Our lunar flight programme needs a spin-stabilised, drum-shaped probe that swings past the Moon and drops off a small orbiter there.
It will test navigation and count dust on the way.

1. Quantity: one craft a year.
2. Carry and release on command a lunar orbiter of 11.8 kg, to be designed with the probe around our 164 mm, 5 kg brake motor. It leaves at 0.3 m/s or more.
3. Launch mass: 230 kg at most. Room: 1,600 mm across and 2,500 mm high, antennas included.
4. Launcher joint: a 460 mm clamp ring with a 15 degree flank and a 4 mm lip. The adapter has a clear bore 300 mm across and 1,000 mm deep. It stays within 540 mm outside, with free room round it.
5. Launch loads: 15 g along the axis, 6 g across it, random vibration of 0.04 g²/Hz. Structure temperature: -20 to 50 °C.
6. Total speed change: 400 m/s, with pushes along and across the spin axis. It must tilt, and reach 20 rpm within five minutes at any fuel level. The launch site handles hydrazine.
7. Probe and orbiter must each keep a stable spin, the probe with full or empty tanks. Its mass centre lies within 2 mm of the spin axis.
8. Power: 110 W at 28 V with the Sun square to the axis, and one hour of shadow at that load.
9. Radio at 2.3 and 8.4 GHz to stations all round the spin axis.
10. Outward views for a dust counter (100 mm opening), camera, star scanner and Sun sensors. A horizon sensor must aim 20 degrees up and down.
11. On the ground and on the launcher, no thruster may fire and the orbiter's motor may not light.
12. A thruster must come off without cutting a fuel pipe. A leaking thruster must be cut off from the fuel in flight.
13. Cost aim for the made parts: 600,000 euros, tooling included.

The designer's answer:

**What the launch and the flight ask**

1. **Load cases.** At 230 kg, 15 g gives 230 × 9.81 × 15 = 33.8 kN along the axis, and 6 g gives 13.5 kN across it. In flight the jets and the spin load the heavy pieces with only tens of newtons, so launch sizes the structure.

2. **Fuel.** A large jet passes 10.7 g/s for 23 N, an exhaust speed of 2,150 m/s. With 42 kg of hydrazine, a 230 kg craft gains 2,150 × ln(230/188) = 433 m/s along the axis.

**Getting 34 kN into a 460 mm ring**

3. **A central tube carries the craft.** It is 420 mm across and 2 mm thick, in 6061-T6, welded to the launcher ring. Compression is 33.8 kN / 2,626 mm² = 13 MPa. With the mass centre taken at half the drum's height, 420 mm over the ring face, side load adds about 21 MPa. A frame of bars on the 460 mm ring would need a joint at every load point; the tube needs one rolled sheet and one seam.

4. **Plate decks, not sandwich.** Sandwich decks and a carbon tube could be lighter, but one craft would pay for their moulds, press work and bonded inserts. The cost aim decides for 6061 plate, 15, 20 and 15 mm thick, milled to a 2 mm skin with 3 mm ribs. The lower and equipment decks come in halves: their 428 mm bores can't pass the tube's 516 mm collars.

5. **Struts hold the wide equipment deck.** Eight 20 × 1.5 mm tubes run from the lower deck near the tube to the equipment deck's edge. If they carried the whole craft at 15 g, each would take 4.2 kN upright, or 7.2 kN along its 487 mm length. It buckles at about 10.8 kN. Eight ties hang the lower deck's rim from the strut heads. Peel shims over ties and tank posts take up the weld error between decks.

**Fuel that keeps the spin stable**

6. **Four tanks, far out.** One tank of the same volume, about 60 litres, would be 487 mm across and would not enter the tube's 416 mm bore. It would also add little spin inertia. Four 310 mm tanks of 13 kg at 450 mm radius give 4 × 13 × 0.45² = 10.5 kg m². Diaphragms part gas from fuel in any attitude.

7. **Tank wall.** At 22 bar, 1.5 mm of grade 2 titanium carries 2.2 × 154 / (2 × 1.5) = 113 MPa, against a yield of about 275 MPa. All eight halves are spun on one former. The flat poles get turned bosses, which also carry the tank in its posts.

8. **A damper takes out wobble.** A 390 mm tube half full of silicone oil stands parallel to the axis at 650 mm radius. Oil driven through a mesh loses the energy. A steel weight stands opposite.

**Steering by pulses**

9. **Twelve jets in four clusters.** Single jets round the rim would need twelve mounts and long pipes. Two clusters on each end deck, half a turn apart, each hold a radial and an axial 23 N jet and a 3 N spin jet. An axial jet tilts the craft with 23 × 0.624 = 14 N m. Two spin jets give 2 × 3 × 0.659 = 4.0 N m. With all 230 kg at the rim, 20 rpm would take 60 s. Near empty, the gas falls to about three tenths of its pressure; at three tenths of the thrust that is 200 s.

10. **Hot chamber, cool valve.** Three 6 × 0.5 mm standoffs pass 0.012 W/K, about 9 W from a chamber at 850 °C. A looped feed tube takes up growth. The seal plate carries the O-ring and is screwed to the valve, so the thruster comes off and the welded valve stays. The chambers are turned from stainless steel 304. Burns are held to five minutes, so that valves and seals stay under an estimated 90 °C. A hot firing must prove that, and 304's creep and nitriding at 850 °C have to be worked out.

11. **Two branches.** A latch valve on each side shuts off one upper and one lower cluster.

**Letting the orbiter go straight**

12. **One V band, one bolt.** Several separation bolts could part at different moments and tip the orbiter. Two 7075-T6 jaws clamp matching 15 degree lips, and one pyrotechnic bolt parts them. At 6 g the orbiter's 695 N, taken at half its height, acts 188 mm over the joint and lifts the 93 mm radius lip with 4.8 N/mm. A band pull of 1 kN clamps with 1,000 / 93 / (2 tan 15°) = 20 N/mm.

13. **Pushers weaker than its weight.** Three springs push with about 82 N when seated, and the orbiter weighs 116 N, so it sits down by itself on the ground. Over 20 mm they give 1.27 J, or 0.46 m/s. Two guide pins at different radii let it seat one way only.

**Power, sight and radio from a turning drum**

14. **Body-mounted cells.** Hinged wings would need hold-downs and hinges. Four rolled 5052 panels carry strings of 112, 110, 112 and 121 W; a turning drum yields their sum over π, 145 W at the strings' 32 V, or 4.5 A. The panels feed the bus straight through diodes, without a converter, so at 28 V the cells must give 110 / 28 = 3.9 A for the load and 0.5 A to refill the battery. Cheaper cells with 110 W at 32 V would give 3.4 A, only about 96 W at 28 V. I therefore take dearer silicon cells of 16% efficiency. The plain panel's 1,743 cells of 4 cm² would make 152 W of full sunlight; counting on 121 W leaves a fifth for heat, wiring and wear. Two 12 ohm shunt resistors on the top deck can take 5.2 A at 31 V, more than the array gives. Their 200 × 380 mm plates shed 80 W each. Two 8 Ah packs in series hold 26.4 × 8 = 211 Wh.

15. **A rod antenna on the spin axis.** A dish would have to be turned against the spin, with a motor and a rotary joint. A rod radiates evenly all round. Three dipoles stand one wavelength apart, 130 mm at 2.3 GHz, and the 8.4 GHz element sits in the tip. Two low-gain antennas cover the ends.

16. **Horizon sensor.** On the ground, its 0.26 kg head needs at most 0.26 × 9.81 × 0.038 = 0.10 N m. The 0.2 N m gearmotor and 3:1 spur stage give up to 0.6 N m; I rate it at 0.5. Two flanged ball bearings carry it. It swings 25 degrees each way, and a pin in a slot stops it about 3 degrees further on.

**Making one craft**

- Milled: decks, launcher ring, tank posts, board frames, jaws.
- Laser-cut, then rolled or folded: tube, panels, rim bands, brackets, housings. None needs a die of its own.
- Turned: bosses, chambers, injectors, pedestal, antenna feet.
- Pipes are 6 × 1 mm titanium, straight or bent, and butt-welded, with no screwed joints between them.
- Bought: valves, filters, tees, diaphragms, cells, batteries, radios, sensors, rocket motor, separation bolt.
- The main harness runs in saddles on the equipment deck to one junction box. Each panel lead has slack, so its plug is mated before the panel is set.

**Order of assembly and service**

1. Weld collars and launcher ring to the tube; bolt on the lower and equipment decks.
2. Slide in tanks, struts and feed valves; weld pipes, then leak-test.
3. Fit damper, boxes, sensors and harness.
4. Close with the top deck; add blankets and clusters, weld and leak-test the clusters' pipes, then fit the antennas.
5. Fit the panels one by one. Each comes off alone for access.
6. Lower the orbiter, shut the band, balance and test.
7. Load fuel and insert the arming plugs at the launch site.

**Check against the brief**

- Quantity: met; nothing needs series tooling.
- Orbiter: 11.8 kg carried; 0.46 m/s before friction, to be tested. The single bolt has one initiator, whose failure would keep the orbiter aboard. This stays open: it needs a second one with its own firing lead.
- Mass: my budget is 197.4 kg, but the pieces add up to an estimated 207 kg before the harness. That leaves 23 kg under the limit for the harness, whose weight is still to be added up; to be weighed.
- Size: met, 1,422 of 1,600 mm over the window frames' screws and 2,229 of 2,500 mm over the antennas.
- Launcher joint: met. The cone's flange is 258 mm across in the 300 mm bore, and the rod reaches 875 of 1,000 mm below the joint face.
- Launch loads: the tube holds, with 34 MPa against about 105 MPa for welded 6061. The tanks' round walls hold by the sum above, but their flat poles and welds have to be worked out under pressure and 15 g together; the whole craft, vibration and temperature are to be tested.
- Speed change: 433 m/s along the axis if all the fuel burns. Sideways burns are pulsed and lose some, and tilting takes fuel too. At the full 230 kg the 33 m/s to spare may not cover both. The fuel for each manoeuvre must be summed, and the craft lightened if it falls short; to be tested.
- Push and tilt: all directions provided. The radial jets' resultant can miss the mass centre by an estimated 70 mm, so their pulses must be trimmed.
- Spin-up: met, 200 of the 300 s near empty by the bound above.
- Stable spin: estimated inertia ratios are 1.10 for the probe at its worst and 1.11 for the orbiter; to be measured.
- Mass centre: to be set with trim weights on the balancing machine. But 1 kg more fuel in one tank than in the opposite one shifts it by 450 / 230 = 2 mm, the whole limit, so even draining has to be shown.
- Power: the load is met on paper, 4.5 × 28 = 126 W for 110 W. With the battery's refill it takes 4.4 of the 4.5 A, too close for an estimated yield; the warm cells' current has to be measured. The bus swings between 24 and 31 V. Tank, pipe and valve heaters can draw 96 W together, and the thrusters' bed heaters another 60 W. The array can't feed all that with the load, so a heater timetable is needed.
- Shadow: met on paper, 1.9 hours. Charging is held to 0.5 A, so refilling after an hour takes over eight hours.
- Radio: both bands provided; coverage to be tested.
- Views: provided; the horizon sensor swings 25 degrees for the 20 asked. The window frame leaves 104 mm, but the dust counter's entrance is drawn 100 × 92 mm and must be widened to 100 mm.
- Safety: arming plug and launcher switches cut the jets; a flight plug and two series switches guard the igniter. To be tested.
- Thruster exchange and branch shut-off: met.
- Cost: not costed, so the 600,000 euros aren't shown to suffice; quotes must settle it before release. Plate decks, bent sheet and one tank former serve it.

design.py (build123d, millimetres) builds the pieces and their assembly, and ends with product, the parts list, where each made piece names the folder of its shop programs. Part 1 of 6:

FILE: design.py
"""Spin-stabilised lunar swingby probe with its piggyback orbiter.

The spin axis is z. Heights named _H count from the drum's lower edge. Angles named _AZ count from +x,
those named _AT from the plane of the thruster clusters.
"""
import math
from functools import cache
from itertools import pairwise

from build123d import *


# Drum and solar array
DRUM_R, DRUM_H = 700, 790
ANTENNA_DROP = 900  # from the drum's lower edge to the tip of the rod antenna
CLUSTER_AZ, SEAM_AZ = -22.5, -83.5
PANEL_T, SEAM_GAP = 2, 0.6
PANEL_R = DRUM_R - 1
BOND, FILM_T = 0.1, 0.15
FILM_R = PANEL_R + 0.02 + FILM_T  # the polyimide face that insulates the cells from the panel
CELL, CELL_T, CELL_GAP, CELL_ROWS, CELL_COLUMNS, STRING_CELLS = 21, 0.6, 1.4, 34, 52, 4
BAND_T, LOWER_BAND_H, UPPER_BAND_H = 2, 35, 39
CELLS_H = LOWER_BAND_H + 1
RIM_SCREW_PITCH, RIM_SCREWS = 11.25, 7
PAD, PAD_T = 18, 0.5
HATCH, HATCH_COVER, HATCH_T = (22, 76), (32, 92), 0.8
DUST_AZ, SUN_AZ, HORIZON_AZ, CAMERA_AZ = -108, -86, -49, -29
DUST_H, SUN_H, HORIZON_H, CAMERA_H = 490, 395, 422, 655
HATCHES = [(-121, 106), (-110.3, 84)]
STRIP_W, STRIP_T, RIB_AZ, RIB_H, SILL_ARC, SILLS = 10, 2, -42.5, (322, 748), 11.6, [(-49.5, 322), (CAMERA_AZ, 584)]
SEAM_PAD = (40, 8)  # bears on two panels' edges at half their height
# Each panel: its middle; openings (azimuth, height, width, height); patches bare of cells
# (from and to azimuth, from and to height); places of diodes and of terminal pads (azimuth, height).
DUST_PANEL = dict(
    middle=SEAM_AZ - 45,
    openings=[(DUST_AZ, DUST_H, 134, 134), (SUN_AZ, SUN_H, 40, 46), *[(*at, *HATCH) for at in HATCHES]],
    bare=[(-116.7, -101.3, 393, 582), (-106, -104.4, 582, 750), (-88.7, -83.5, 362, 425),
          (-122.5, -119, 36, 162), (-112.2, -108.5, 36, 141), (-129.4, -126.8, 36, 78)],
    diodes=[(-137.5, 739), (-148, 565), (-127, 597), (-123.5, 553), (-152, 439), (-141, 391), (-145, 333),
            (-156, 191), (-138.5, 223), (-131.5, 117), (-114.5, 215), (-105.5, 212), (-102, 313), (-95, 292),
            (-99.4, 460), (-96.5, 567), (-92.5, 668), (-90.5, 709), (-87, 691), (-98.5, 125), (-93.5, 145),
            (-86.5, 188), (-88, 83), (-115.5, 739), (-102.5, 733), (-158, 545)],
    terminals=[])
CAMERA_PANEL = dict(
    middle=SEAM_AZ + 45,
    openings=[(HORIZON_AZ, HORIZON_H, 74, 100), (CAMERA_AZ, CAMERA_H, 86, 86)],
    bare=[(-55.6, -42, 320, 530), (-45.4, -40.2, 530, 750), (-35, -23, 582, 750), (-52.3, -51.3, 36, 99)],
    diodes=[(-46.5, 188), (-43, 252), (-37.5, 276), (-31.5, 222), (-39, 576)],
    terminals=[(-77, 666), (-67, 605), (-53, 604), (-74, 436), (-57.5, 456), (-64, 355), (-71, 250),
               (-78.5, 145), (-61, 228), (-51, 147)])
PLAIN_PANEL = dict(CAMERA_PANEL, openings=[], bare=[])

TUBE_R, TUBE_T = 210, 2
TUBE_PORTS, TUBE_PORT_D, TUBE_PORT_H = (90, 270), 30, 410
COLLAR_R, COLLAR_T, COLLAR_SCREW_R = 258, 5, 245
LAUNCH_R, LAUNCH_H, LAUNCH_WEB, LAUNCH_LIP, FLANK = 230, -25, 4, 4, 15
LOWER_H, LOWER_T = 15, 15
MID_H, MID_T, MID_R = 350, 20, 690
TOP_T, TOP_BORE_R = 15, 85
TOP_H, SHELF_H, DECK_R = DRUM_H - TOP_T, MID_H + MID_T, PANEL_R - PANEL_T - BOND
TUBE_FOOT_H, FLOOR_H = LOWER_H - COLLAR_T, LOWER_H + LOWER_T
DECK_BORE_R, DECK_SKIN, DECK_RIB, DECK_RIM, DECK_CORNER, DECK_GAP = 214, 2, 3, 5, 8, 0.2
DECK_RINGS, SPOKE_PITCH = (320, 410, 500, 595), 15
SPLICE, SPLICE_SCREWS = (70, 150, 3), [(x, y) for x in (-22, 22) for y in (-60, -25, 25, 60)]
LOWER_SPLICE_R, MID_SPLICE_R, TOP_SPLICE_R = 560, 610, 340
STRUT_AT = [a + b for a in (0, 90, 180, 270) for b in (-15, 15)]
STRUT_D, STRUT_WALL, STRUT_FOOT_R, STRUT_HEAD_R = 20, 1.5, 260, 655
# Collars and launcher ring are welded in a fixture; what the weld leaves of error is peeled off the shims over ties and tank posts.
SHIM_T, POST_THREAD = 2, 15
TIE_D, TIE_R, TIE_L = 10, 678, MID_H - FLOOR_H - SHIM_T
EYE_T, EYE_NECK, EYE_COLLAR, EYE_SPIGOT = 8, 20, 4, 25
CLEVIS_PIN_H, CLEVIS_CHEEK, CLEVIS_BASE, CLEVIS_SCREWS = 18, 7, 5, [(0, -23), (0, 23)]
STRUT_RUN, STRUT_RISE = STRUT_HEAD_R - STRUT_FOOT_R, MID_H - FLOOR_H - 2 * CLEVIS_PIN_H
STRUT_L = math.hypot(STRUT_RUN, STRUT_RISE)
BLANKET_T, TOP_BLANKET_R = 0.5, 180
HOISTS = [45 + 90 * k for k in range(4)]  # M8 threads for the sling's eye bolts, next to the top collar
HOIST_R = COLLAR_R + 17

# Tanks and pipes
TANK_AT, TANK_RING_R, TANK_H = (45, 135, 225, 315), 450, FLOOR_H + TIE_L / 2
TANK_R, TANK_T, TANK_POLE, TANK_PORT_D = 155, 1.5, 151, 16
DIAPHRAGM_T, DIAPHRAGM_RIM, DIAPHRAGM_FOLD, RETAINER_Z, RETAINER_T = 1.5, 12, 80, (5, 22), 1.5
JACKET_T, JACKET_Z, THERMOSTAT = 2, (4, 145), (14, 12, 10)
BOSS_PAD_R, BOSS_PAD_T, BOSS_SHOULDER, BOSS_D, BOSS_L = 34, 4, 5, 16, 32
TANK_POST_T, TANK_POST_W, TANK_POST_END, TANK_POST_SCREWS = 15, 20, 20, [(0, -17), (0, 17)]
TANK_POST_X = TANK_POLE + BOSS_SHOULDER + TANK_POST_T / 2
PIPE_D, PIPE_WALL, TEE_LEG, PIPE_TAIL = 6, 1, 22, 14
PIPE_BORE = PIPE_D - 2 * PIPE_WALL
FUEL_R, GAS_R = (TANK_RING_R + way * (TANK_POLE + BOSS_L + TEE_LEG) for way in (1, -1))
GAS_FILL_R, FILL_H, FILL_BEND_R, PRESSURE_SENSOR_L = 300, FLOOR_H + TEE_LEG, 18, 86
FITTING, FITTING_SCREWS, FITTING_HOLE = (24, 50, 4), [(0, -18), (0, 18)], 18
FILTER_L, LATCH_BASE, LATCH_SCREWS, POST_T, POST_BACK = 50, 16, [(0, -18), (0, 18)], 2, -16
POST_FOOT_SCREWS = [(2 * POST_BACK, y) for _, y in LATCH_SCREWS]

# Thruster clusters: x from the spin axis, z from the bracket's foot. The mass centre sinks 40 mm when the orbiter leaves and
# rises 40 mm as the fuel is used, so the upper and the lower radial jet are pulsed for times that are trimmed to it.
BRACKET_T, BRACKET_W, BRACKET_X, BRACKET_END, BRACKET_H = 3, 76, 574, 678, 120
BRACKET_SCREWS = [(x, y) for x in (594, 628) for y in (-47, 47)]
CHEEK_END, CHEEK_BAR, LEAD_Y, LEAD_HOLE = 636, 9, -22, 18
BRACKET_WASHER = (4.3, 12, 2)  # keeps the heated cluster off the cold deck
AXIAL_X, RADIAL_Z, SPIN_X, SPIN_Y = 624, 42, 659, 44
HOUSING_X, HOUSING_TOP_X, HOUSING_END, HOUSING_W, HOUSING_T, HOUSING_FOOT = 410, 438, 569, 156, 1, 20
UPPER_HOUSING_H, LOWER_HOUSING_H = 160, 132
HOUSING_COVER, HOUSING_COVER_AT = (80, 60, 2), (520, 36)
HOUSING_SCREWS = [(x, y) for x in (HOUSING_X - 11, HOUSING_END + 11) for y in (-68, 68)]
HARNESS_X, HARNESS_HOLE, HOUSING_HOLE, DUCT_LEAD_Z = 448, 24, 12, 14
DUCT, DUCT_WALL, DUCT_X = 25, 1.5, (175, 387)
VALVE = dict(flange=52, body=28, length=42, inlet=31, seat=12, screw=4, circle=21)
SMALL_VALVE = dict(flange=34, body=20, length=32, inlet=15, seat=10, screw=3, circle=12.5)
POPPET_LIFT, VALVE_HEATER, SMALL_VALVE_HEATER = 0.8, (26, 3), (18, 3)
FEED_D, FEED_WALL, FEED_BEND_R, FEED_STUB, FEED_LEG, FEED_SEAT = 2, 0.3, 3, 4, 16, 3
SPIGOT_D, SPIGOT_L, GLAND_D, GLAND_DEPTH, GLAND_W, GLAND_HOLE, SEAL_PLATE_T = 4, 5, 5.6, 2.6, 1.4, 6.5, 3
# At 22 bar the orifices pass 10.7 and 1.4 g/s, which makes 10 and 9 bar in the chambers, and 23 and 3 N.
ORIFICE_D, ORIFICE_T, JET_ORIFICE, SPIN_ORIFICE = 3.5, 0.5, 0.68, 0.24
STANDOFF_D, STANDOFF_WALL, FLANGE_Z, FLANGE_T, KEY_HOLE = 6, 0.5, 38, 3, 7.5
SHIELD_T, SHIELD_FOOT, RADIAL_SHIELD_Z, AXIAL_SHIELD_Z = 0.6, 0.5, 84, 45
CHAMBER_D, BED_D, BED_END, THROAT_D, EXIT_D, NOZZLE_END = 30, 26, 47, 4.2, 28, 91
INJECTOR_Z, INJECTOR_JETS, INJECTOR_JET_D, BED_PLATE_T, BED_HOLE_R, HEATER_Z = 20, 9, 0.6, 2, 6, 25
SMALL_D, SMALL_BED_D, SMALL_BED_END, SMALL_THROAT_D, SMALL_EXIT_D, SMALL_END = 12, 9, 41, 1.6, 10, 58
BARRIER_Z, BARRIER_WALL, BARRIER_SLOT, SMALL_INJECTOR_T = SEAL_PLATE_T + 2, 0.5, 5, 3
GALLERY_Z = BRACKET_H - BRACKET_T - VALVE["inlet"]
RADIAL_INLET_X = BRACKET_X - BRACKET_T - VALVE["inlet"]
RISER_X, SPIN_FEED_Y = RADIAL_INLET_X - 2 * TEE_LEG, SPIN_Y - BRACKET_T - SMALL_VALVE["inlet"]
LATCH_L = FUEL_R - RISER_X - 2 * TEE_LEG - FILTER_L
LATCH_X = RISER_X + TEE_LEG + LATCH_L / 2

# Equipment
BOX_R, BOX, BOX_SCREWS = 450, (170, 130), [(x, y) for x in (-77, 77) for y in (-57, 57)]
FRAME_H, FRAME_FLOOR, FRAME_WALL, LID_T, UNIT_FOOT, SOCKET_Z = 30.5, 2.5, 3, 2, 4, 14
BOARD, BOARD_CORNER, BOARD_T, BOARD_Z, HEADER_X = (124, 88), 3, 1.6, 5, -54
HEADER_WIRE_H = 22  # over the board: the wires leave the top of a mated Micro-Fit 3.0 plug and bend toward the socket
BOARD_SCREWS = [(x, y) for x in (-55, 55) for y in (-37, 37)]
COMPUTER_AT, DATA_AT, POWER_AT, RECORDER_AT, DRIVER_AT = 105, 285, 75, 255, (15, 195)
BATTERY_AT, RECEIVER_AT, S_BAND_AT, X_BAND_AT = (45, 225), (165, 345), 135, 315
STAND_R, STAND_L, STAND_W, STAND_T, INSTRUMENT = 620, 110, 116, 2, 110
STAND_H = DUST_H - INSTRUMENT / 2 - SHELF_H
STAND_SCREWS = [(x, y) for x in (-40, 40) for y in (-69, 69)]
INSTRUMENT_SCREWS = [(x, y) for x in (-40, 40) for y in (-40, 40)]
INSTRUMENT_FACE, WINDOW, WINDOW_OPENING, WINDOW_T = 72, 128, 104, 15
WINDOW_SCREWS = [(x, y) for x in (-56, 56) for y in (-56, 56)]
SUN_R, SUN_SCREWS = 668, [(-8, -26), (-8, 26)]
HORIZON_R, HORIZON_SWING, HEAD = 650, 25, 44
PIVOT_Z, YOKE_Y, YOKE_W, YOKE_CHEEK, YOKE_BASE = HORIZON_H - SHELF_H, -58, 56, 8, 6
YOKE_SCREWS = [(x, y) for x in (-26, 26) for y in (-14, 14)]
MODULE, PINION_TEETH, WHEEL_TEETH, GEAR_W, GEAR_HUB, BACKLASH = 0.8, 20, 60, 6, 7, 0.06
GEAR_SPAN, GEAR_GAP, STOP_R = MODULE * (PINION_TEETH + WHEEL_TEETH) / 2, 4, 14
SPINDLE_D, BEARING_D, BEARING_W, BEARING_FLANGE, HEAD_SCREW_R = 8, 16, 5, 1.1, 13
MOTOR_D, MOTOR_L, MOTOR_SHAFT, MOTOR_SCREWS = 22, 36, 4, [(-8.5, 0), (8.5, 0)]
DAMPER_AT, DAMPER_R, DAMPER_H, DAMPER_D, DAMPER_WALL, DAMPER_L, DAMPER_MESH_T = 240, 650, 215, 40, 1.5, 390, 6
CLAMP_BORE = DAMPER_D + 0.3
CLAMP_T, CLAMP_SLIT, CLAMP_SCREWS, CLAMP_SCREW_X, LEAD_IN = 10, 3.2, [(-30, -16), (-30, 16)], 31, 0.5
SHUNT_AT, SHUNT_R, SHUNT, SHUNT_LEAD_R = (65, 245), 520, (200, 380, 1), 390  # they face space, and shed 80 W each
GROMMET_D, GROMMET_WALL, PANEL_PLUG_D, PANEL_PLUG_L = 10, 1.5, 8, 24
RELAY_AT, RELAY_R, RELAY = 30, 320, (26, 26, 24)
LAUNCH_SWITCH_AT, LAUNCH_SWITCH_R, LAUNCH_SWITCH_L, ARMING_AT, ARMING_L = (105, 285), 188, 50, 90, 30
GROUND_PLUG_R, JUNCTION_H, JUNCTION_FACE, JUNCTION_PITCH, JUNCTION_WAYS = 400, 26, -89, 8, 14
RING_HARNESS_R, SADDLE_W, SADDLE_H, SADDLES = 254, 36, 40, 12
CAMERA_WEIGHT, DAMPER_WEIGHT, TRIM_T = (134, 160, 12), (50, 70, 12), 8
# Four trim weights (angle, radius) bring the centre of mass and the main axis of inertia onto the spin axis.
LOWER_TRIM_AT, UPPER_TRIM_AT = (75, 418), [(202.5, 380), (251.5, 600), (294, 600)]

# Antennas
CONE_H, CONE_TIP_R, CONE_ROOT_R, CONE_FLANGE_R, CONE_T, CONE_SCREW_R = -250, 28, 106, 129, 1.5, 119
ROD_D, ROD_WALL, ROD_SOCKET_T, ROD_END_H, ROD_TIP_H, ROD_TIP_D, ROD_SCREW_R = 50, 2, 8, -735, -770, 22, 16
ROD_WASHER_T, CONE_RING_R, CONE_RING_T = 4, 110, 4
MAST_D, MAST_WALL, CORE_D, CORE_WALL, SLEEVE_D, SLEEVE_L = 12, 1, 4, 0.5, 32, 33
DIPOLES, DIPOLE_PITCH, FEED_GAP, SHORT_T, CORE_SEAT, ROD_FEED = 3, 130, 4, 4, 10, (15.5, 36)
TIP_SPIGOT_D, TIP_SPIGOT_L, X_ELEMENT_D, X_ELEMENT_L = 18, 20, 13, 138
FOOT_D, FOOT_T, FOOT_SCREW_R, STALK_D, STALK_WALL, STALK_SEAT = 76, 4, 31, 14, 1.5, 20
LOWER_LGA_AT, LOWER_LGA_R, LOWER_FOOT_L, LOWER_DIPOLE_Z, DISC_D, DISC_T, DISC_Z = 221, 565, 105, 317, 150, 2, 259
UPPER_LGA_AT, UPPER_LGA_R, UPPER_FOOT_L, UPPER_DIPOLE_Z, WHIP_D, WHIP_L = 22.5, 380, 30, 228, 18, 78
HUB_D, HUB_L, HUB_SEAT, ARM_D, ARM_ROOT, LONG_ARM, SHORT_ARM = 22, 28, 14, 4, 4, 52, 34
HUB_ARM_Z, HUB_BORE = 20, 7

# Release gear: z from the top deck
RING_R, RING_BORE_R, LIP_R, LIP_T, PARTING_Z = 90, 86, 96, 3, 38
PEDESTAL_R, PEDESTAL_T, PEDESTAL_SCREW_R = 114, 6, 106
CLAMP_BORE_R, CLAMP_R, CLAMP_H, CLAMP_ARC, CLAMP_SWING = 91.5, 103, 16, 158, 18
PIVOT, PIVOT_D, PIVOT_PLAY, TAIL_W, TAIL_L, ANCHOR = (-124, 16), 8, 0.2, 14, 42, (38, 16)
BOLT_X, LUG_GAP, LUG_T = 114, 14, 10
POST_SCREWS, POST_BASE = [(-150, -22), (-150, 22)], 8
PUSHER_R, PUSHER_D, PUSHER_STROKE, PUSHER_HEAD, BUSH_D, BUSH_L, BUSH_FLANGE = 68, 12, 20, 5, 16, 20, 2
PUSHER_AT, SWITCH_AT, UMBILICAL_AT, SWITCH_STROKE = (0, 120, 240), (60, 300), 180, 3
PUSHER_THREAD, RELIEF, PUSHER_WASHER = 12, 2, (8.4, 24, 2)
PUSH_SPRING = dict(wire=1.4, outer=18, coils=12, free=102)
# The band spring is drawn between its anchors; hooked round them it is 12 mm longer, and turns each jaw with 3.7 N m.
BAND_SPRING, BAND_SPRING_Z = dict(wire=2, outer=15, coils=19, free=57), 8.5
# Two pins (angle, radius) find the orbiter 16 mm above its seat and lead it for 11 mm; their radii differ, so it fits one way round.
GUIDES_AT, GUIDE_D, GUIDE_HOLE, GUIDE_FOOT_D, GUIDE_REACH, GUIDE_TAPER = ((90, 68), (270, 74)), 8, 8.5, 12, 16, 5

# Orbiter: z from its underside
ORBITER_AZ, ORBITER_Z, BELT_APOTHEM, END_APOTHEM, FRUSTUM_H, BELT_H = -86, 69, 198, 113, 95, 124
ORBITER_H = 2 * FRUSTUM_H + BELT_H
GORE_T, TAB_APOTHEM, TAB_W, RIB_T, RIB_DEPTH, CELL_MARGIN = 1, 98, 76, 3, 20, 11
TAB_SCREWS = [(104.5, -20), (104.5, 20)]
BASE_R, BASE_T, CROWN_T, CROWN_BORE_R, ROOF_R, ROOF_T, ROOF_SCREW_R = 111, 5, 4, 85, 97, 2, 91
TRAY_Z, TRAY_T, TRAY_R, TRAY_BORE_R, TRAY_WINDOW_D = 100, 2.5, 193, 88, 72
TRAY_SCREWS = [(x, y) for x in (-22, 22) for y in (-42, 42)]
TIMER_BOARD, TIMER_SPACER, TIMER_HEADER_X = (56, 96), 12, -20
# Four flat units of like mass stand far out and a quarter turn apart, so that the spin axis has the greatest inertia.
TRAY_UNITS_AT, TRAY_UNIT_R, TRAY_UNIT, TIMER_AT, TIMER_R = (22.5, 202.5, 112.5, 292.5), 160, (60, 96, 46), 67.5, 138
PORT_Z, PORT_D, PORT_PLUG = 36, 16, (26, 8)
ORBITER_TRIM, ORBITER_TRIM_Z = (38, 5), 38  # balances the arming socket
FREE_SWITCH, FREE_SWITCH_SCREWS = (14, 36, 3), [(0, -13), (0, 13)]
ROCKET_R, ROCKET_Z, ROCKET_SCREW_R, ROCKET_HOLE_R = 82, 140, 52, 38
AERIAL_D, AERIAL_L, AERIAL_ARM, AERIAL_ARM_D, AERIAL_ARM_Z = 6, 155, 60, 3, (138, 146)
CHOKE_Z, CHOKE_BORE, CHOKE_DEPTH = 80, 11, 18

# Tank pressure when full, and the launcher's greatest acceleration along the axis and across it
FEED_BAR, LAUNCH_G, LATERAL_G = 22, 15, 6

EDGE_BREAK = 0.3  # on the cut edges that a hand meets: drawn on the drum's panels, bands and end decks, else left to the programs
CLEAR = {2.5: 2.9, 3: 3.4, 4: 4.5, 5: 5.5, 6: 6.6}  # clearance holes
PITCH = {2.5: 0.45, 3: 0.5, 4: 0.7, 5: 0.8, 6: 1, 8: 1.25, 10: 1.5, 12: 1, 16: 1}
UP = (Align.CENTER, Align.CENTER, Align.MIN)
FLIP, OUTWARD, INWARD = Rot(180, 0, 0), Rot(0, 90, 0), Rot(0, -90, 0)
TO_LEFT, TO_RIGHT = Rot(-90, 0, 0), Rot(90, 0, 0)  # z along +y, z along -y


# ---------------------------------------------------------------- helpers

def tan(angle):
    return math.tan(math.radians(angle))


def polar(r, angle):
    return r * math.cos(math.radians(angle)), r * math.sin(math.radians(angle))


def circle_of(count, r, first=0):
    return [polar(r, first + 360 * k / count) for k in range(count)]


def station(angle=0, r=0, h=0):
    """A frame in the probe: x points outward at that angle from the clusters' plane."""
    return Pos(0, 0, ANTENNA_DROP) * Rot(0, 0, CLUSTER_AZ + angle) * Pos(r, 0, h)


def bearing(azimuth, r=0, h=0):
    return station(azimuth - CLUSTER_AZ, r, h)


def spots(points, z=0, turn=Rot()):
    return [Pos(x, y, z) * turn for x, y in points]


def on(frames, places):
    return [frame * place for frame in frames for place in places]


def half_section(*points):
    """The outline (r, z) of a round piece."""
    with BuildSketch(Plane.XZ) as outline:
        Polygon(*points, align=None)
    return outline.sketch


def folded_section(plane, points, t, r):
    """Sheet t thick whose middle runs through the points, bent with the inside radius r."""
    with BuildSketch(plane) as outline:
        with BuildLine():
            FilletPolyline(*points, radius=r + t / 2)
        trace(line_width=t)
    return outline.sketch


def rod(d, z0, z1, places=(Pos(),), mode=Mode.ADD):
    with Locations(on(places, [Pos(0, 0, min(z0, z1))])):
        Cylinder(d / 2, abs(z1 - z0), align=UP, mode=mode)


def bore(d, z0, z1, places=(Pos(),)):
    rod(d, z0, z1, places, Mode.SUBTRACT)


def block(x, y, z, mode=Mode.ADD):
    with Locations((sum(x) / 2, sum(y) / 2, sum(z) / 2)):
        Box(*(abs(b - a) for a, b in (x, y, z)), mode=mode)


def tapped(d, depth, places):
    """Blind threads from each place down its z, with the core hole three pitches deeper."""
    bore(d, 1, -depth, places)
    bore(round(d - PITCH[d], 1), 0, -depth - 3 * PITCH[d], places)


def tube(d, wall, length):
    with BuildPart() as piece:
        with BuildSketch():
            Circle(d / 2)
            Circle(d / 2 - wall, mode=Mode.SUBTRACT)
        extrude(amount=length)
    return piece.part


def plate(size, corner, holes, d):
    with BuildPart() as piece:
        with BuildSketch():
            RectangleRounded(*size[:2], corner)
            with Locations(*holes):
                Circle(d / 2, mode=Mode.SUBTRACT)
        extrude(amount=size[2])
    return piece.part


# ---------------------------------------------------------------- standard parts

@cache
def cap_screw(d, length):
    head, key = {2.5: (4.5, 2), 3: (5.5, 2.5), 4: (7, 3), 5: (8.5, 4), 6: (10, 5)}[d]
    with BuildPart() as screw:
        rod(head, 0, d)
        rod(d, -length, 0)
        with BuildSketch(Plane.XY.offset(d)):
            RegularPolygon(key / 2, 6, major_radius=False)
        extrude(amount=-d / 2, mode=Mode.SUBTRACT)
    return screw.part


@cache
def button_screw(d, length):
    head, key = 1.9 * d, {3: 2, 4: 2.5, 5: 3}[d]
    with BuildPart() as screw:
        revolve(half_section((0, -length), (d / 2, -length), (d / 2, 0), (head / 2, 0), (head / 2, 0.08 * d),
                             (0.45 * head, 0.22 * d), (0.22 * head, 0.55 * d), (0, 0.55 * d)), Axis.Z)
        with BuildSketch(Plane.XY.offset(0.55 * d)):
            RegularPolygon(key / 2, 6, major_radius=False)
        extrude(amount=-0.35 * d, mode=Mode.SUBTRACT)
    return screw.part


@cache
def flat_screw(d, length):
    with BuildPart() as screw:
        revolve(half_section((0, -length), (d / 2, -length), (d / 2, -0.62 * d), (1.12 * d, 0), (0, 0)), Axis.Z)
        with BuildSketch():
            RegularPolygon(0.31 * d, 6, major_radius=False)
        extrude(amount=-0.45 * d, mode=Mode.SUBTRACT)
    return screw.part


@cache
def set_screw(d, length):
    with BuildPart() as screw:
        rod(d, -length, 0)
        with BuildSketch():
            RegularPolygon(d / 4, 6, major_radius=False)
        extrude(amount=-d / 2, mode=Mode.SUBTRACT)
    return screw.part


@cache
def nut(d, flats, height):
    with BuildPart() as piece:
        with BuildSketch():
            RegularPolygon(flats / 2, 6, major_radius=False)
            Circle(d / 2, mode=Mode.SUBTRACT)
        extrude(amount=height)
    return piece.part


@cache
def washer(inner, outer, t):
    return tube(outer, (outer - inner) / 2, t)


@cache
def dowel(d, length):
    with BuildPart() as pin:
        rod(d, 0, length)
    return pin.part


@cache
def e_clip(groove, outer, t):
    with BuildPart() as clip:
        with BuildSketch():
            Circle(outer / 2)
            Circle(groove / 2, mode=Mode.SUBTRACT)
            Polygon((0, -0.42 * groove), (outer, -0.6 * groove), (outer, 0.6 * groove), (0, 0.42 * groove),
                    align=None, mode=Mode.SUBTRACT)
        extrude(amount=t)
    return clip.part


@cache
def o_ring(inner, cord):
    with BuildPart() as ring:
        Torus((inner + cord) / 2, cord / 2)
    return ring.part


# ---------------------------------------------------------------- where things stand

HALVES = [station(0), station(180)]
UPPER_CLUSTERS = [station(a, 0, DRUM_H) for a in (0, 180)]
LOWER_CLUSTERS = [station(a, 0, LOWER_H) * FLIP for a in (0, 180)]
CLUSTERS = UPPER_CLUSTERS + LOWER_CLUSTERS
RADIAL_JET = Plane((BRACKET_X, 0, RADIAL_Z), (0, 0, 1), (1, 0, 0)).location
AXIAL_JET = Plane((AXIAL_X, 0, BRACKET_H), (-1, 0, 0), (0, 0, 1)).location
SPIN_JET = Plane((SPIN_X, SPIN_Y, GALLERY_Z), (-1, 0, 0), (0, 1, 0)).location
BRACKETS = on(CLUSTERS, [Pos(0, 0, BRACKET_WASHER[2])])
JETS, SMALL_JETS = on(BRACKETS, [RADIAL_JET, AXIAL_JET]), on(BRACKETS, [SPIN_JET])
JET_SCREWS, SMALL_JET_SCREWS = (circle_of(3, v["circle"], 60) for v in (VALVE, SMALL_VALVE))
STANDOFFS = circle_of(3, VALVE["circle"], 30)
COLLAR_SCREWS, PEDESTAL_SCREWS = circle_of(16, COLLAR_SCREW_R, 11.25), circle_of(8, PEDESTAL_SCREW_R, 22.5)
FOOT_SCREWS, CONE_SCREWS, ROD_SCREWS = circle_of(3, FOOT_SCREW_R), circle_of(12, CONE_SCREW_R), circle_of(3, ROD_SCREW_R)
ROOF_SCREWS, ROCKET_SCREWS = circle_of(4, ROOF_SCREW_R, 22.5), circle_of(6, ROCKET_SCREW_R)
HEAD_SCREWS = circle_of(3, HEAD_SCREW_R)
RIM_TURNS = [RIM_SCREW_PITCH * (k - (RIM_SCREWS - 1) / 2) for k in range(RIM_SCREWS)]
QUARTERS = [bearing(SEAM_AZ - 45 + 90 * k) for k in range(4)]
LOWER_CLEVISES = [station(a, STRUT_FOOT_R, FLOOR_H) for a in STRUT_AT]
UPPER_CLEVISES = [station(a, STRUT_HEAD_R, MID_H) * FLIP for a in STRUT_AT]
STRUTS = on(LOWER_CLEVISES, [Pos(0, 0, CLEVIS_PIN_H) * Rot(0, math.degrees(math.atan2(STRUT_RUN, STRUT_RISE)), 0)])
TANKS = [station(a, TANK_RING_R, TANK_H) for a in TANK_AT]
TANK_POST_TOPS = on(TANKS, spots([(TANK_POST_X, 0), (-TANK_POST_X, 0)], SHELF_H - TANK_H))
TANK_POST_FEET = on(TANK_POST_TOPS, [Pos(0, 0, LOWER_H - SHELF_H) * FLIP])
TIES = [station(a, TIE_R, FLOOR_H) for a in STRUT_AT]
FILL_VALVES = [station(90, FUEL_R, LOWER_H) * FLIP, station(270, GAS_FILL_R, LOWER_H) * FLIP]
PRESSURE_SENSOR, ARMING_PLUG = station(270, FUEL_R, FLOOR_H), station(ARMING_AT, GAS_FILL_R, LOWER_H) * FLIP
BATTERY_PLUG, GROUND_SOCKET = (station(a, GROUND_PLUG_R, LOWER_H) * FLIP for a in (90, 270))
LOWER_SPLICES = [station(a, LOWER_SPLICE_R, FLOOR_H) for a in (90, 270)]
MID_SPLICES = [station(a, MID_SPLICE_R, SHELF_H) for a in (0, 180)]
TOP_SPLICES = [station(a, TOP_SPLICE_R, DRUM_H) for a in (90, 270)]
VALVE_POSTS = [station(a, LATCH_X, FLOOR_H) for a in (0, 180)]
STANDS = [bearing(DUST_AZ, STAND_R, SHELF_H), bearing(DUST_AZ + 180, STAND_R, SHELF_H),
          bearing(CAMERA_AZ, STAND_R, TOP_H) * FLIP]
SUN_SENSORS = [bearing(SUN_AZ + a, SUN_R, SHELF_H) for a in (0, 180)]
YOKE, GAUGE_BLOCK = (bearing(HORIZON_AZ + a, HORIZON_R, SHELF_H) * Pos(0, YOKE_Y, 0) for a in (0, 180))
DAMPER_CLAMPS = [station(DAMPER_AT, DAMPER_R, SHELF_H), station(DAMPER_AT, DAMPER_R, MID_H) * FLIP]
LOWER_LGA, UPPER_LGA = station(LOWER_LGA_AT, LOWER_LGA_R, LOWER_H) * FLIP, station(UPPER_LGA_AT, UPPER_LGA_R, DRUM_H)
LOWER_TRIMS, UPPER_TRIMS = [station(*LOWER_TRIM_AT, FLOOR_H) * Rot(0, 0, 90)], [station(*at, TOP_H) * FLIP for at in UPPER_TRIM_AT]
SHUNTS, SHUNT_PORTS = ([station(a, r, DRUM_H) for a in SHUNT_AT] for r in (SHUNT_R, SHUNT_LEAD_R))
PEDESTAL, CLAMP_BAND = station(0, 0, DRUM_H), bearing(0, 0, DRUM_H)
ORBITER = bearing(ORBITER_AZ, 0, DRUM_H + ORBITER_Z)


def slot(angle):
    return station(angle, BOX_R, SHELF_H)


STACKS = [(slot(COMPUTER_AT), 3), (slot(DATA_AT), 2), (slot(POWER_AT), 2), *[(slot(a), 1) for a in DRIVER_AT]]
UNITS = [slot(a) for a in (*BATTERY_AT, *RECEIVER_AT, S_BAND_AT, X_BAND_AT, RECORDER_AT)]


# ---------------------------------------------------------------- structure

def curved_sheet(r, t, z0, z1, arc):
    """The section from which a rolled sheet with the outside radius r is swept, centred on +x."""
    with BuildSketch(Plane.XZ.rotated((0, 0, -arc / 2))) as outline:
        with Locations((r - t / 2, (z0 + z1) / 2)):
            Rectangle(t, z1 - z0)
    return outline.sketch


def radial(angle, r, z):
    """A place on a cylinder about z, its own z pointing outward."""
    return Rot(0, 0, angle) * Pos(r, 0, z) * OUTWARD


@cache
def make_thrust_tube():
    arc = 360 - math.degrees(0.3 / TUBE_R)  # root gap of the welded seam
    with BuildPart() as shell:
        revolve(curved_sheet(TUBE_R, TUBE_T, TUBE_FOOT_H, TOP_H, arc), Axis.Z, arc)
        bore(TUBE_PORT_D, -5, 5, [radial(a, TUBE_R, TUBE_PORT_H) for a in TUBE_PORTS])
    return shell.part


@cache
def make_collar():
    with BuildPart() as collar:
        with BuildSketch():
            Circle(COLLAR_R)
            Circle(TUBE_R + 0.2, mode=Mode.SUBTRACT)
            with Locations(*COLLAR_SCREWS):
                Circle(CLEAR[5] / 2, mode=Mode.SUBTRACT)
        extrude(amount=COLLAR_T)
    return collar.part


LAUNCH_WALL_R, LAUNCH_ROOT, LAUNCH_WINDOWS, LAUNCH_SINK_D = TUBE_R + 2, 4, circle_of(12, 164), 9.4
LAUNCH_SWITCHES = [Rot(0, 0, a) * Pos(LAUNCH_SWITCH_R, 0) for a in LAUNCH_SWITCH_AT]
LAUNCH_ROOT_Z = LAUNCH_LIP + (LAUNCH_R - LAUNCH_WALL_R) * tan(FLANK)


@cache
def make_launcher_ring():
    seat, spigot = TUBE_FOOT_H - LAUNCH_H, TUBE_R - TUBE_T - 0.2
    with BuildPart() as ring:
        with BuildSketch(Plane.XZ) as outline:  # the lip takes the launcher's V band, 460 mm with a 15 degree flank
            Polygon((90, 0), (LAUNCH_R, 0), (LAUNCH_R, LAUNCH_LIP), (LAUNCH_WALL_R, LAUNCH_ROOT_Z), (LAUNCH_WALL_R, seat),
                    (spigot, seat), (spigot, seat + 7), (spigot - 3, seat + 7), (spigot - 3, LAUNCH_WEB), (90, LAUNCH_WEB), align=None)
            fillet(outline.vertices().sort_by_distance((LAUNCH_WALL_R, LAUNCH_ROOT_Z, 0))[0], LAUNCH_ROOT)
        revolve(axis=Axis.Z)
        bore(60, 0, LAUNCH_WEB, spots(LAUNCH_WINDOWS))
        bore(4, 0, LAUNCH_WEB, spots(CONE_SCREWS))
        bore(CLEAR[4], 0, LAUNCH_WEB, on(LAUNCH_SWITCHES, spots([(0, 0), *FITTING_SCREWS])))
        with Locations(on(LAUNCH_SWITCHES, spots(FITTING_SCREWS))):  # the heads lie under the face that mates with the launcher
            Cone(LAUNCH_SINK_D / 2, 0, LAUNCH_SINK_D / 2, align=UP, mode=Mode.SUBTRACT)
    return ring.part


def deck_holes(split, *groups):
    """(x, y, d) in one deck half, from groups of frames, points and a diameter. Both halves take all holes."""
    found = set()
    for frames, points, d in groups:
        for place in on(frames, spots(points)):
            x, y, _ = (station(split).inverse() * place).position
            for way in (1, -1):
                if way * x > -0.01:
                    found.add((round(way * x, 3) + 0.0, round(way * y, 3) + 0.0, d))
    return sorted(found)


def deck_pockets(inner, outer, rings, holes, braced):
    """Pockets between ring ribs and spokes. Each hole stands in a boss that is tied to the nearest ring, or, if braced, to both."""
    margin, rim, edges = DECK_RIB / 2 + DECK_CORNER, DECK_RIM + DECK_CORNER, (inner, *rings, outer)
    with BuildSketch() as cores:
        Circle(outer - rim)
        for r in reversed(rings):
            Circle(r + margin, mode=Mode.SUBTRACT)
            Circle(r - margin)
        Circle(inner + rim, mode=Mode.SUBTRACT)
        with Locations((rim, 0)):
            Rectangle(outer, 2 * outer, align=(Align.MIN, Align.CENTER), mode=Mode.INTERSECT)
        for k in range(1, 180 // SPOKE_PITCH):
            with Locations(Rot(0, 0, k * SPOKE_PITCH - 90) * Pos(rings[-len(DECK_RINGS)] if k % 2 else 0, 0)):
                Rectangle(outer, 2 * margin, align=(Align.MIN, Align.CENTER), mode=Mode.SUBTRACT)
        for x, y, d in holes:
            r, turn = math.hypot(x, y), Rot(0, 0, math.degrees(math.atan2(y, x)))
            a, b = (max(e for e in edges if e < r), min(e for e in edges if e > r)) if (x, y, d) in braced else \
                (r, min(edges, key=lambda ring: abs(ring - r)))
            with Locations(turn * Pos((a + b) / 2, 0)):
                SlotCenterToCenter(max(abs(a - b), 0.5), d + 2 * (3 + DECK_CORNER), mode=Mode.SUBTRACT)
    return [offset(core, DECK_CORNER, mode=Mode.PRIVATE) for core in cores.faces() if core.area > 150]


DECK_RIM_TURNS = [a for a in (SEAM_AZ - CLUSTER_AZ + 45 + 90 * k + turn for k in (-1, 0, 1) for turn in RIM_TURNS) if abs(a) < 90]


def deck_half(inner, outer, t, rings, holes, rim_screws, open_side, braced=(), edge=0):
    """Half a deck at x > 0. Its pockets open upward (1) or downward (-1); edge breaks the outline of its closed face."""
    rim = DECK_RIM_TURNS if rim_screws else []
    pockets = deck_pockets(inner, outer, rings, holes + [(*polar(outer - 11, a), 5) for a in rim], braced)
    with BuildPart() as deck:
        with BuildSketch():
            Circle(outer)
            Circle(inner, mode=Mode.SUBTRACT)
            with Locations((DECK_GAP / 2, 0)):
                Rectangle(outer, 2 * outer, align=(Align.MIN, Align.CENTER), mode=Mode.INTERSECT)
            for d in {hole[2] for hole in holes}:
                with Locations([(x, y) for x, y, size in holes if size == d]):
                    Circle(d / 2, mode=Mode.SUBTRACT)
        extrude(amount=t)
        if edge:
            chamfer(deck.faces().sort_by(Axis.Z)[0 if open_side > 0 else -1].outer_wire().edges(), edge)
        with BuildSketch(Plane.XY.offset(DECK_SKIN if open_side > 0 else 0)):
            add(pockets)
        extrude(amount=t - DECK_SKIN, mode=Mode.SUBTRACT)
        if rim:
            tapped(4, 11, [radial(a, outer, t / 2) for a in rim])
    return deck.part


def cluster_holes(clusters):
    return [(clusters, BRACKET_SCREWS + HOUSING_SCREWS, 4), (clusters, [(RISER_X, 0)], 10),
            (clusters, [(HARNESS_X, 0)], HARNESS_HOLE), ([station()], COLLAR_SCREWS, 5)]


# Holes of 4, 5 and 8 are tapped.
LOWER_BRACED = deck_holes(0, (LOWER_CLEVISES, CLEVIS_SCREWS, 5), (TANK_POST_FEET, TANK_POST_SCREWS, CLEAR[5]))
MID_BRACED = deck_holes(90, (UPPER_CLEVISES, CLEVIS_SCREWS, 5), (TANK_POST_TOPS, TANK_POST_SCREWS, CLEAR[5]))
LOWER_HOLES = deck_holes(0, *cluster_holes(LOWER_CLUSTERS), (TIES, [(0, 0)], CLEAR[5]), (VALVE_POSTS, POST_FOOT_SCREWS, 4),
                         (LOWER_SPLICES, SPLICE_SCREWS, 4), ([LOWER_LGA, *LOWER_TRIMS], FOOT_SCREWS, 4), ([LOWER_LGA], [(0, 0)], GROMMET_D),
                         ([*FILL_VALVES, BATTERY_PLUG], [(0, 0)], FITTING_HOLE), ([*FILL_VALVES, BATTERY_PLUG], FITTING_SCREWS, 4)) + LOWER_BRACED
LOWER_SINK_D = 4 + 2 * EDGE_BREAK
MID_HOLES = deck_holes(90, ([station()], COLLAR_SCREWS, 5), (TIES, [(0, 0)], CLEAR[5]),
                       (MID_SPLICES, SPLICE_SCREWS, 4), (UNITS + [at for at, _ in STACKS], BOX_SCREWS, 4),
                       (STANDS[:2], STAND_SCREWS, 4), (SUN_SENSORS, SUN_SCREWS, 4), ([YOKE], YOKE_SCREWS, 4),
                       (DAMPER_CLAMPS, CLAMP_SCREWS, 4), (DAMPER_CLAMPS, [(0, 0)], DAMPER_D + 2),
                       (HALVES, [(RISER_X, 0)], 18), (HALVES, [(HARNESS_X, 0)], HARNESS_HOLE)) + MID_BRACED
TOP_HOLES = deck_holes(0, *cluster_holes(UPPER_CLUSTERS), ([PEDESTAL], PEDESTAL_SCREWS, 5), ([CLAMP_BAND], POST_SCREWS, 5),
                       (TOP_SPLICES, SPLICE_SCREWS, 4), (STANDS[2:], STAND_SCREWS, 4), ([UPPER_LGA, *UPPER_TRIMS], FOOT_SCREWS, 4),
                       ([UPPER_LGA, *SHUNT_PORTS], [(0, 0)], GROMMET_D), ([station()], [polar(HOIST_R, a) for a in HOISTS], 8))


@cache
def make_lower_deck(edge=EDGE_BREAK):
    with BuildPart() as deck:
        add(deck_half(DECK_BORE_R, DECK_R, LOWER_T, DECK_RINGS, LOWER_HOLES, True, 1, LOWER_BRACED, edge))
        with Locations([(x, y) for x, y, d in LOWER_HOLES if d == 4]):  # the M4 threads open to the outside and are countersunk
            Cone(LOWER_SINK_D / 2, 0, LOWER_SINK_D / 2, align=UP, mode=Mode.SUBTRACT)
    return deck.part


@cache
def make_equipment_deck():
    return deck_half(DECK_BORE_R, MID_R, MID_T, DECK_RINGS, MID_HOLES, False, -1, MID_BRACED)


@cache
def make_top_deck(edge=EDGE_BREAK):
    return deck_half(TOP_BORE_R, DECK_R, TOP_T, (160, COLLAR_SCREW_R, *DECK_RINGS), TOP_HOLES, True, -1, edge=edge)


@cache
def make_splice():
    return plate(SPLICE, 5, SPLICE_SCREWS, CLEAR[4])


@cache
def make_strut():
    return tube(STRUT_D, STRUT_WALL, round(STRUT_L - 2 * (EYE_NECK + EYE_COLLAR), 1) - 0.2)


STRUT_EYE = [(0, -8), (STRUT_D / 2 - 2, -8), (STRUT_D / 2, -6), (STRUT_D / 2, EYE_NECK + EYE_COLLAR),
             (STRUT_D / 2 - STRUT_WALL - BOND, EYE_NECK + EYE_COLLAR),
             (STRUT_D / 2 - STRUT_WALL - BOND, EYE_NECK + EYE_COLLAR + EYE_SPIGOT - 1),
             (STRUT_D / 2 - STRUT_WALL - 1, EYE_NECK + EYE_COLLAR + EYE_SPIGOT), (0, EYE_NECK + EYE_COLLAR + EYE_SPIGOT)]


@cache
def make_strut_eye():
    with BuildPart() as eye:
        revolve(half_section(*STRUT_EYE), Axis.Z)
        for side in (1, -1):
            block((-15, 15), (side * EYE_T / 2, side * 15), (-10, EYE_NECK), Mode.SUBTRACT)
        bore(6.1, -10, 10, [TO_LEFT])
    return eye.part


@cache
def make_clevis():
    inner = EYE_T / 2 + 0.1
    with BuildPart() as clevis:
        with BuildSketch():
            RectangleRounded(20, 60, 4)
        extrude(amount=CLEVIS_BASE)
        for side in (1, -1):
            block((-10, 10), (side * inner, side * (inner + CLEVIS_CHEEK)), (CLEVIS_BASE, CLEVIS_PIN_H + 9))
        bore(CLEAR[5], 0, CLEVIS_BASE, spots(CLEVIS_SCREWS))
        bore(6.1, 0, 12, [Pos(0, 0, CLEVIS_PIN_H) * TO_LEFT])
        bore(6, 0, 12, [Pos(0, 0, CLEVIS_PIN_H) * TO_RIGHT])
    return clevis.part


TIE_ENDS = [FLIP, Pos(0, 0, TIE_L)]


@cache
def make_deck_tie():
    """Hangs the lower deck's rim, and the array that stands on it, from the head of a strut."""
    with BuildPart() as tie:
        rod(TIE_D, 0, TIE_L)
        tapped(5, POST_THREAD, TIE_ENDS)
    return tie.part


@cache
def make_heat_blanket():
    with BuildPart() as blanket:
        with BuildSketch():
            Circle(DECK_R - 1)
            Circle(COLLAR_R + 2, mode=Mode.SUBTRACT)
            with Locations((0.5, 0)):
                Rectangle(DRUM_R, 2 * DRUM_R, align=(Align.MIN, Align.CENTER), mode=Mode.INTERSECT)
            with Locations((HOUSING_X - HOUSING_FOOT - 4, 0)):
                Rectangle(DRUM_R, HOUSING_W + 8, align=(Align.MIN, Align.CENTER), mode=Mode.SUBTRACT)
            with Locations(polar(LOWER_LGA_R, LOWER_LGA_AT - 180)):
                Circle(FOOT_D / 2 + 2, mode=Mode.SUBTRACT)
            with Locations([(0, side * r) for r in (GAS_FILL_R, GROUND_PLUG_R, FUEL_R) for side in (1, -1)]):
                Rectangle(FITTING[1] + 4, FITTING[0] + 4, mode=Mode.SUBTRACT)
            with Locations([(x, y) for x, y, d in LOWER_HOLES if d == CLEAR[5]]):
                Circle(6, mode=Mode.SUBTRACT)
        extrude(amount=BLANKET_T)
    return blanket.part


@cache
def make_top_blanket():
    """One half; its straight edge lies along the clusters."""
    turn = Rot(0, 0, -90)
    with BuildPart() as blanket:
        with BuildSketch():
            Circle(DECK_R - 1)
            Circle(TOP_BLANKET_R, mode=Mode.SUBTRACT)
            with Locations((DUCT / 2 + 2, 0)):
                Rectangle(DRUM_R, 2 * DRUM_R, align=(Align.MIN, Align.CENTER), mode=Mode.INTERSECT)
            with Locations([Rot(0, 0, a) * Pos(HOUSING_X - HOUSING_FOOT - 4, 0) for a in (90, -90)]):
                Rectangle(DRUM_R, HOUSING_W + 8, align=(Align.MIN, Align.CENTER), mode=Mode.SUBTRACT)
            with Locations((TOP_SPLICE_R, 0)):
                Rectangle(SPLICE[0] + 4, SPLICE[1] + 4, mode=Mode.SUBTRACT)
            with Locations(turn * Rot(0, 0, SHUNT_AT[0]) * Pos(SHUNT_R, 0)):
                Rectangle(SHUNT[0] + 4, SHUNT[1] + 4, mode=Mode.SUBTRACT)
            with Locations(turn * Pos(*polar(UPPER_LGA_R, UPPER_LGA_AT))):
                Circle(FOOT_D / 2 + 2, mode=Mode.SUBTRACT)
            with Locations(on([turn], spots([polar(SHUNT_LEAD_R, SHUNT_AT[0]), *[polar(HOIST_R, a) for a in HOISTS[:2]]]))):
                Circle(12, mode=Mode.SUBTRACT)
        extrude(amount=BLANKET_T)
    return blanket.part


# ---------------------------------------------------------------- solar array

PANEL_ARC = 90 - math.degrees(SEAM_GAP / PANEL_R)
CELL_ANGLE = math.degrees(CELL / PANEL_R)


def rim_holes(z):
    return [radial(turn, PANEL_R, z) for turn in RIM_TURNS]


def cut_openings(layout):
    for azimuth, h, width, height in layout["openings"]:
        with BuildSketch(Plane(radial(azimuth - layout["middle"], PANEL_R, h)), mode=Mode.PRIVATE) as opening:
            RectangleRounded(height, width, 6)
        extrude(opening.sketch, 10, both=True, mode=Mode.SUBTRACT)
    bore(PANEL_PLUG_D, -5, 3, [radial(0, PANEL_R, LEAD_H)])


def array_panel(layout, edge):
    with BuildPart() as panel:
        revolve(curved_sheet(PANEL_R, PANEL_T, 0, DRUM_H, PANEL_ARC), Axis.Z, PANEL_ARC)
        bore(CLEAR[4], -5, 3, rim_holes(LOWER_H + LOWER_T / 2))
        bore(CLEAR[6], -5, 3, rim_holes(TOP_H + TOP_T / 2))  # the top deck may stand 1 mm off; the band covers these
        cut_openings(layout)
        if edge:  # outline and windows, on both skins
            skins = panel.faces().sort_by(SortBy.AREA)[-2:]
            chamfer([e for skin in skins for wire in skin.wires() if wire.length > 4 * PANEL_PLUG_D for e in wire.edges()], edge)
    return panel.part


def array_film(layout):
    with BuildPart() as film:
        revolve(curved_sheet(FILM_R, FILM_T, CELLS_H - 0.5, CELLS_H + CELL_ROWS * CELL + 0.5, PANEL_ARC), Axis.Z, PANEL_ARC)
        cut_openings(layout)
    return film.part

LEAD_H = CELLS_H + (CELL_ROWS - 2.5) * CELL  # the panel's lead passes to the inside here, within a finger's reach of the top edge


@cache
def make_panel_plug():
    with BuildPart() as plug:
        rod(PANEL_PLUG_D - 0.1, 0.2 - PANEL_T, 0)
        rod(16, 0, 3)
        rod(11, 3, PANEL_PLUG_L)
    return plug.part


@cache
def make_dust_panel(edge=EDGE_BREAK):
    return array_panel(DUST_PANEL, edge)


@cache
def make_camera_panel(edge=EDGE_BREAK):
    return array_panel(CAMERA_PANEL, edge)


@cache
def make_plain_panel(edge=EDGE_BREAK):
    return array_panel(PLAIN_PANEL, edge)


@cache
def make_dust_film():
    return array_film(DUST_PANEL)


@cache
def make_camera_film():
    return array_film(CAMERA_PANEL)


@cache
def make_plain_film():
    return array_film(PLAIN_PANEL)


def pad_places(layout, kind, cells):
    """Pads stand in the places of one or two cells: (angle in the panel, height) of each."""
    return [(CELL_ANGLE * (round((azimuth - layout["middle"]) / CELL_ANGLE - cells / 2) + cells / 2),
             CELLS_H + CELL * ((h - CELLS_H) // CELL + 0.5)) for azimuth, h in layout[kind]]


def cell_field(layout):
    """The cells of one panel with their interconnects; the panel's polyimide face shows between them."""
    arc, height, string = CELL_COLUMNS * CELL_ANGLE, CELL_ROWS * CELL, STRING_CELLS * CELL_ANGLE
    strings, r = CELL_COLUMNS // STRING_CELLS, FILM_R + BOND / 2
    gaps = [(string * (i + 0.5) - arc / 2, CELLS_H + CELL * j, STRING_CELLS * CELL - 5, CELL_GAP)
            for i in range(strings) for j in range(1, CELL_ROWS)]
    gaps += [(string * i - arc / 2, CELLS_H + height * (j + 0.5) / 5, CELL_GAP, height / 5 - 3)
             for i in range(1, strings) for j in range(5)]
    bare = [(turn, h, cells * CELL + CELL_GAP, CELL + CELL_GAP)
            for kind, cells in (("diodes", 1), ("terminals", 2)) for turn, h in pad_places(layout, kind, cells)]
    for first, last, low, high in layout["bare"]:
        a, b = (CELL_ANGLE / 2 * round((azimuth - layout["middle"]) / CELL_ANGLE * 2) for azimuth in (first, last))
        bare.append(((a + b) / 2, (low + high) / 2, math.radians(b - a) * r + 0.6, high - low + 0.6))
    corners = [2 * CELL_ANGLE * k - arc / 2 for k in range(CELL_COLUMNS // 2 + 1)]
    flat = 1 / math.cos(math.radians(CELL_ANGLE))  # the cells are flat, and lie in facets two cells wide
    with BuildPart() as field:
        with BuildSketch(Plane.XY.offset(CELLS_H)):
            Polygon(*[polar((r + CELL_T) * flat, a) for a in corners], *[polar(r * flat, a) for a in reversed(corners)], align=None)
        extrude(amount=height)
        for cuts in (bare, gaps):
            add([Solid.make_box(20, w, h).moved(Rot(0, 0, turn) * Pos(r - 12, -w / 2, z - h / 2)) for turn, z, w, h in cuts],
                mode=Mode.SUBTRACT, clean=False)
    return Part([field.solids().sort_by(SortBy.VOLUME)[-1]])


@cache
def make_dust_cells():
    return cell_field(DUST_PANEL)


@cache
def make_camera_cells():
    return cell_field(CAMERA_PANEL)


@cache
def make_plain_cells():
    return cell_field(PLAIN_PANEL)


def pad(width):
    with BuildPart() as piece:
        with BuildSketch():
            RectangleRounded(PAD, width, 1.5)
        extrude(amount=PAD_T)
    return piece.part


@cache
def make_bypass_diode():
    return pad(PAD)


@cache
def make_terminal_pad():
    return pad(PAD + CELL)


@cache
def make_hatch_cover():
    arc = math.degrees(HATCH_COVER[0] / PANEL_R)
    with BuildPart() as cover:
        revolve(curved_sheet(FILM_R + BOND + HATCH_T, HATCH_T, -HATCH_COVER[1] / 2, HATCH_COVER[1] / 2, arc), Axis.Z, arc)
    return cover.part


@cache
def make_panel_rib():
    with BuildPart() as rib:
        with BuildSketch():
            Rectangle(RIB_H[1] - RIB_H[0], STRIP_W)
        extrude(amount=STRIP_T)
    return rib.part


@cache
def make_window_sill():
    with BuildPart() as sill:
        revolve(curved_sheet(FILM_R + BOND + STRIP_T, STRIP_T, 0, STRIP_W, SILL_ARC), Axis.Z, SILL_ARC)
    return sill.part


@cache
def make_seam_pad():
    arc = math.degrees(SEAM_PAD[0] / MID_R)
    with BuildPart() as cushion:
        revolve(curved_sheet(MID_R + SEAM_PAD[1], SEAM_PAD[1], 0, MID_T, arc), Axis.Z, arc)
    return cushion.part


def rim_band(z0, z1, screws, edge):
    with BuildPart() as band:
        revolve(curved_sheet(PANEL_R + BAND_T, BAND_T, z0, z1, PANEL_ARC), Axis.Z, PANEL_ARC)
        if edge:
            chamfer(band.faces().filter_by(Axis.Z).edges(), edge)
        bore(CLEAR[4], -3, 5, rim_holes(screws))
    return band.part


@cache
def make_lower_band(edge=EDGE_BREAK):
    return rim_band(0, LOWER_BAND_H, LOWER_H + LOWER_T / 2, edge)


@cache
def make_upper_band(edge=EDGE_BREAK):
    return rim_band(DRUM_H - UPPER_BAND_H, DRUM_H, TOP_H + TOP_T / 2, edge)


# ---------------------------------------------------------------- tanks and pipes

def dome(r, pole):
    """Half of a ball, flat at its pole."""
    with BuildSketch(Plane.XZ) as outline:
        Circle(r)
        Rectangle(r, pole, align=Align.MIN, mode=Mode.INTERSECT)
    return outline.sketch


@cache
def make_tank_half():
    with BuildPart() as half:
        revolve(dome(TANK_R, TANK_POLE), Axis.Z)
        revolve(dome(TANK_R - TANK_T, TANK_POLE - TANK_T), Axis.Z, mode=Mode.SUBTRACT)
        bore(TANK_PORT_D, 0, TANK_R)
    return half.part


BOSS_END = BOSS_SHOULDER + TANK_POST_T
TANK_BOSS = [(PIPE_BORE / 2, -TANK_T), (TANK_PORT_D / 2 - 0.2, -TANK_T), (TANK_PORT_D / 2 - 0.2, 0), (BOSS_PAD_R, 0),
             (BOSS_PAD_R, BOSS_PAD_T / 2), (BOSS_PAD_R - 8, BOSS_PAD_T), (13, BOSS_PAD_T), (12, BOSS_SHOULDER),
             (BOSS_D / 2 - 0.03, BOSS_SHOULDER), (BOSS_D / 2 - 0.03, BOSS_END), (BOSS_D / 2 - 1, BOSS_END + 1),
             (PIPE_D / 2, BOSS_END + 1), (PIPE_D / 2, BOSS_L), (PIPE_BORE / 2, BOSS_L)]


@cache
def make_tank_boss():
    with BuildPart() as boss:
        revolve(half_section(*TANK_BOSS), Axis.Z)
    return boss.part


# The diaphragm lies in the inboard half, whose pole is at +z. It parts the gas from the fuel, so that the tank fills and drains
# through its outboard port at rest as it does under spin. It is drawn folded back by the gas of a tank that is ready for flight.
WALL_R = TANK_R - TANK_T - 0.05
LINING_R = WALL_R - DIAPHRAGM_T


def wet_side(r, fold_r):
    """Half the section of a ball, less the cap that the gas has turned inside out."""
    with BuildSketch(Plane.XZ) as outline:
        Circle(r)
        with Locations((0, 2 * DIAPHRAGM_FOLD)):
            Circle(fold_r, mode=Mode.SUBTRACT)
        Rectangle(r, 2 * r, align=(Align.MIN, Align.CENTER), mode=Mode.INTERSECT)
    return outline.sketch


def zone(inner, outer, low, high):
    """The section of a ball's skin between two heights."""
    with BuildSketch(Plane.XZ) as outline:
        Circle(outer)
        Circle(inner, mode=Mode.SUBTRACT)
        with Locations((0, low)):
            Rectangle(outer, high - low, align=Align.MIN, mode=Mode.INTERSECT)
    return outline.sketch


@cache
def make_tank_diaphragm():
    with BuildPart() as diaphragm:
        revolve(wet_side(WALL_R, WALL_R), Axis.Z)
        revolve(wet_side(LINING_R, WALL_R + DIAPHRAGM_T), Axis.Z, mode=Mode.SUBTRACT)
        revolve(zone(LINING_R - 1, TANK_R, -TANK_R, DIAPHRAGM_RIM), Axis.Z, mode=Mode.SUBTRACT)
    return diaphragm.part


@cache
def make_diaphragm_ring():
    with BuildPart() as ring:
        revolve(zone(LINING_R - RETAINER_T, WALL_R, RETAINER_Z[0], RETAINER_Z[1]), Axis.Z)
        revolve(zone(LINING_R, TANK_R, DIAPHRAGM_RIM, TANK_R), Axis.Z, mode=Mode.SUBTRACT)
    return ring.part


@cache
def make_hydrazine():
    with BuildPart() as fuel:
        revolve(wet_side(WALL_R - 0.05, WALL_R + DIAPHRAGM_T + 0.1), Axis.Z)
        revolve(zone(LINING_R - RETAINER_T - 0.1, TANK_R, RETAINER_Z[0] - 0.1, TANK_R), Axis.Z, mode=Mode.SUBTRACT)
        block((-TANK_R, TANK_R), (-TANK_R, TANK_R), (-TANK_R, TANK_T - TANK_POLE), Mode.SUBTRACT)
    return fuel.part


@cache
def make_tank_jacket():
    with BuildPart() as jacket:
        revolve(zone(TANK_R + 0.15, TANK_R + JACKET_T, *JACKET_Z), Axis.Z)
    return jacket.part
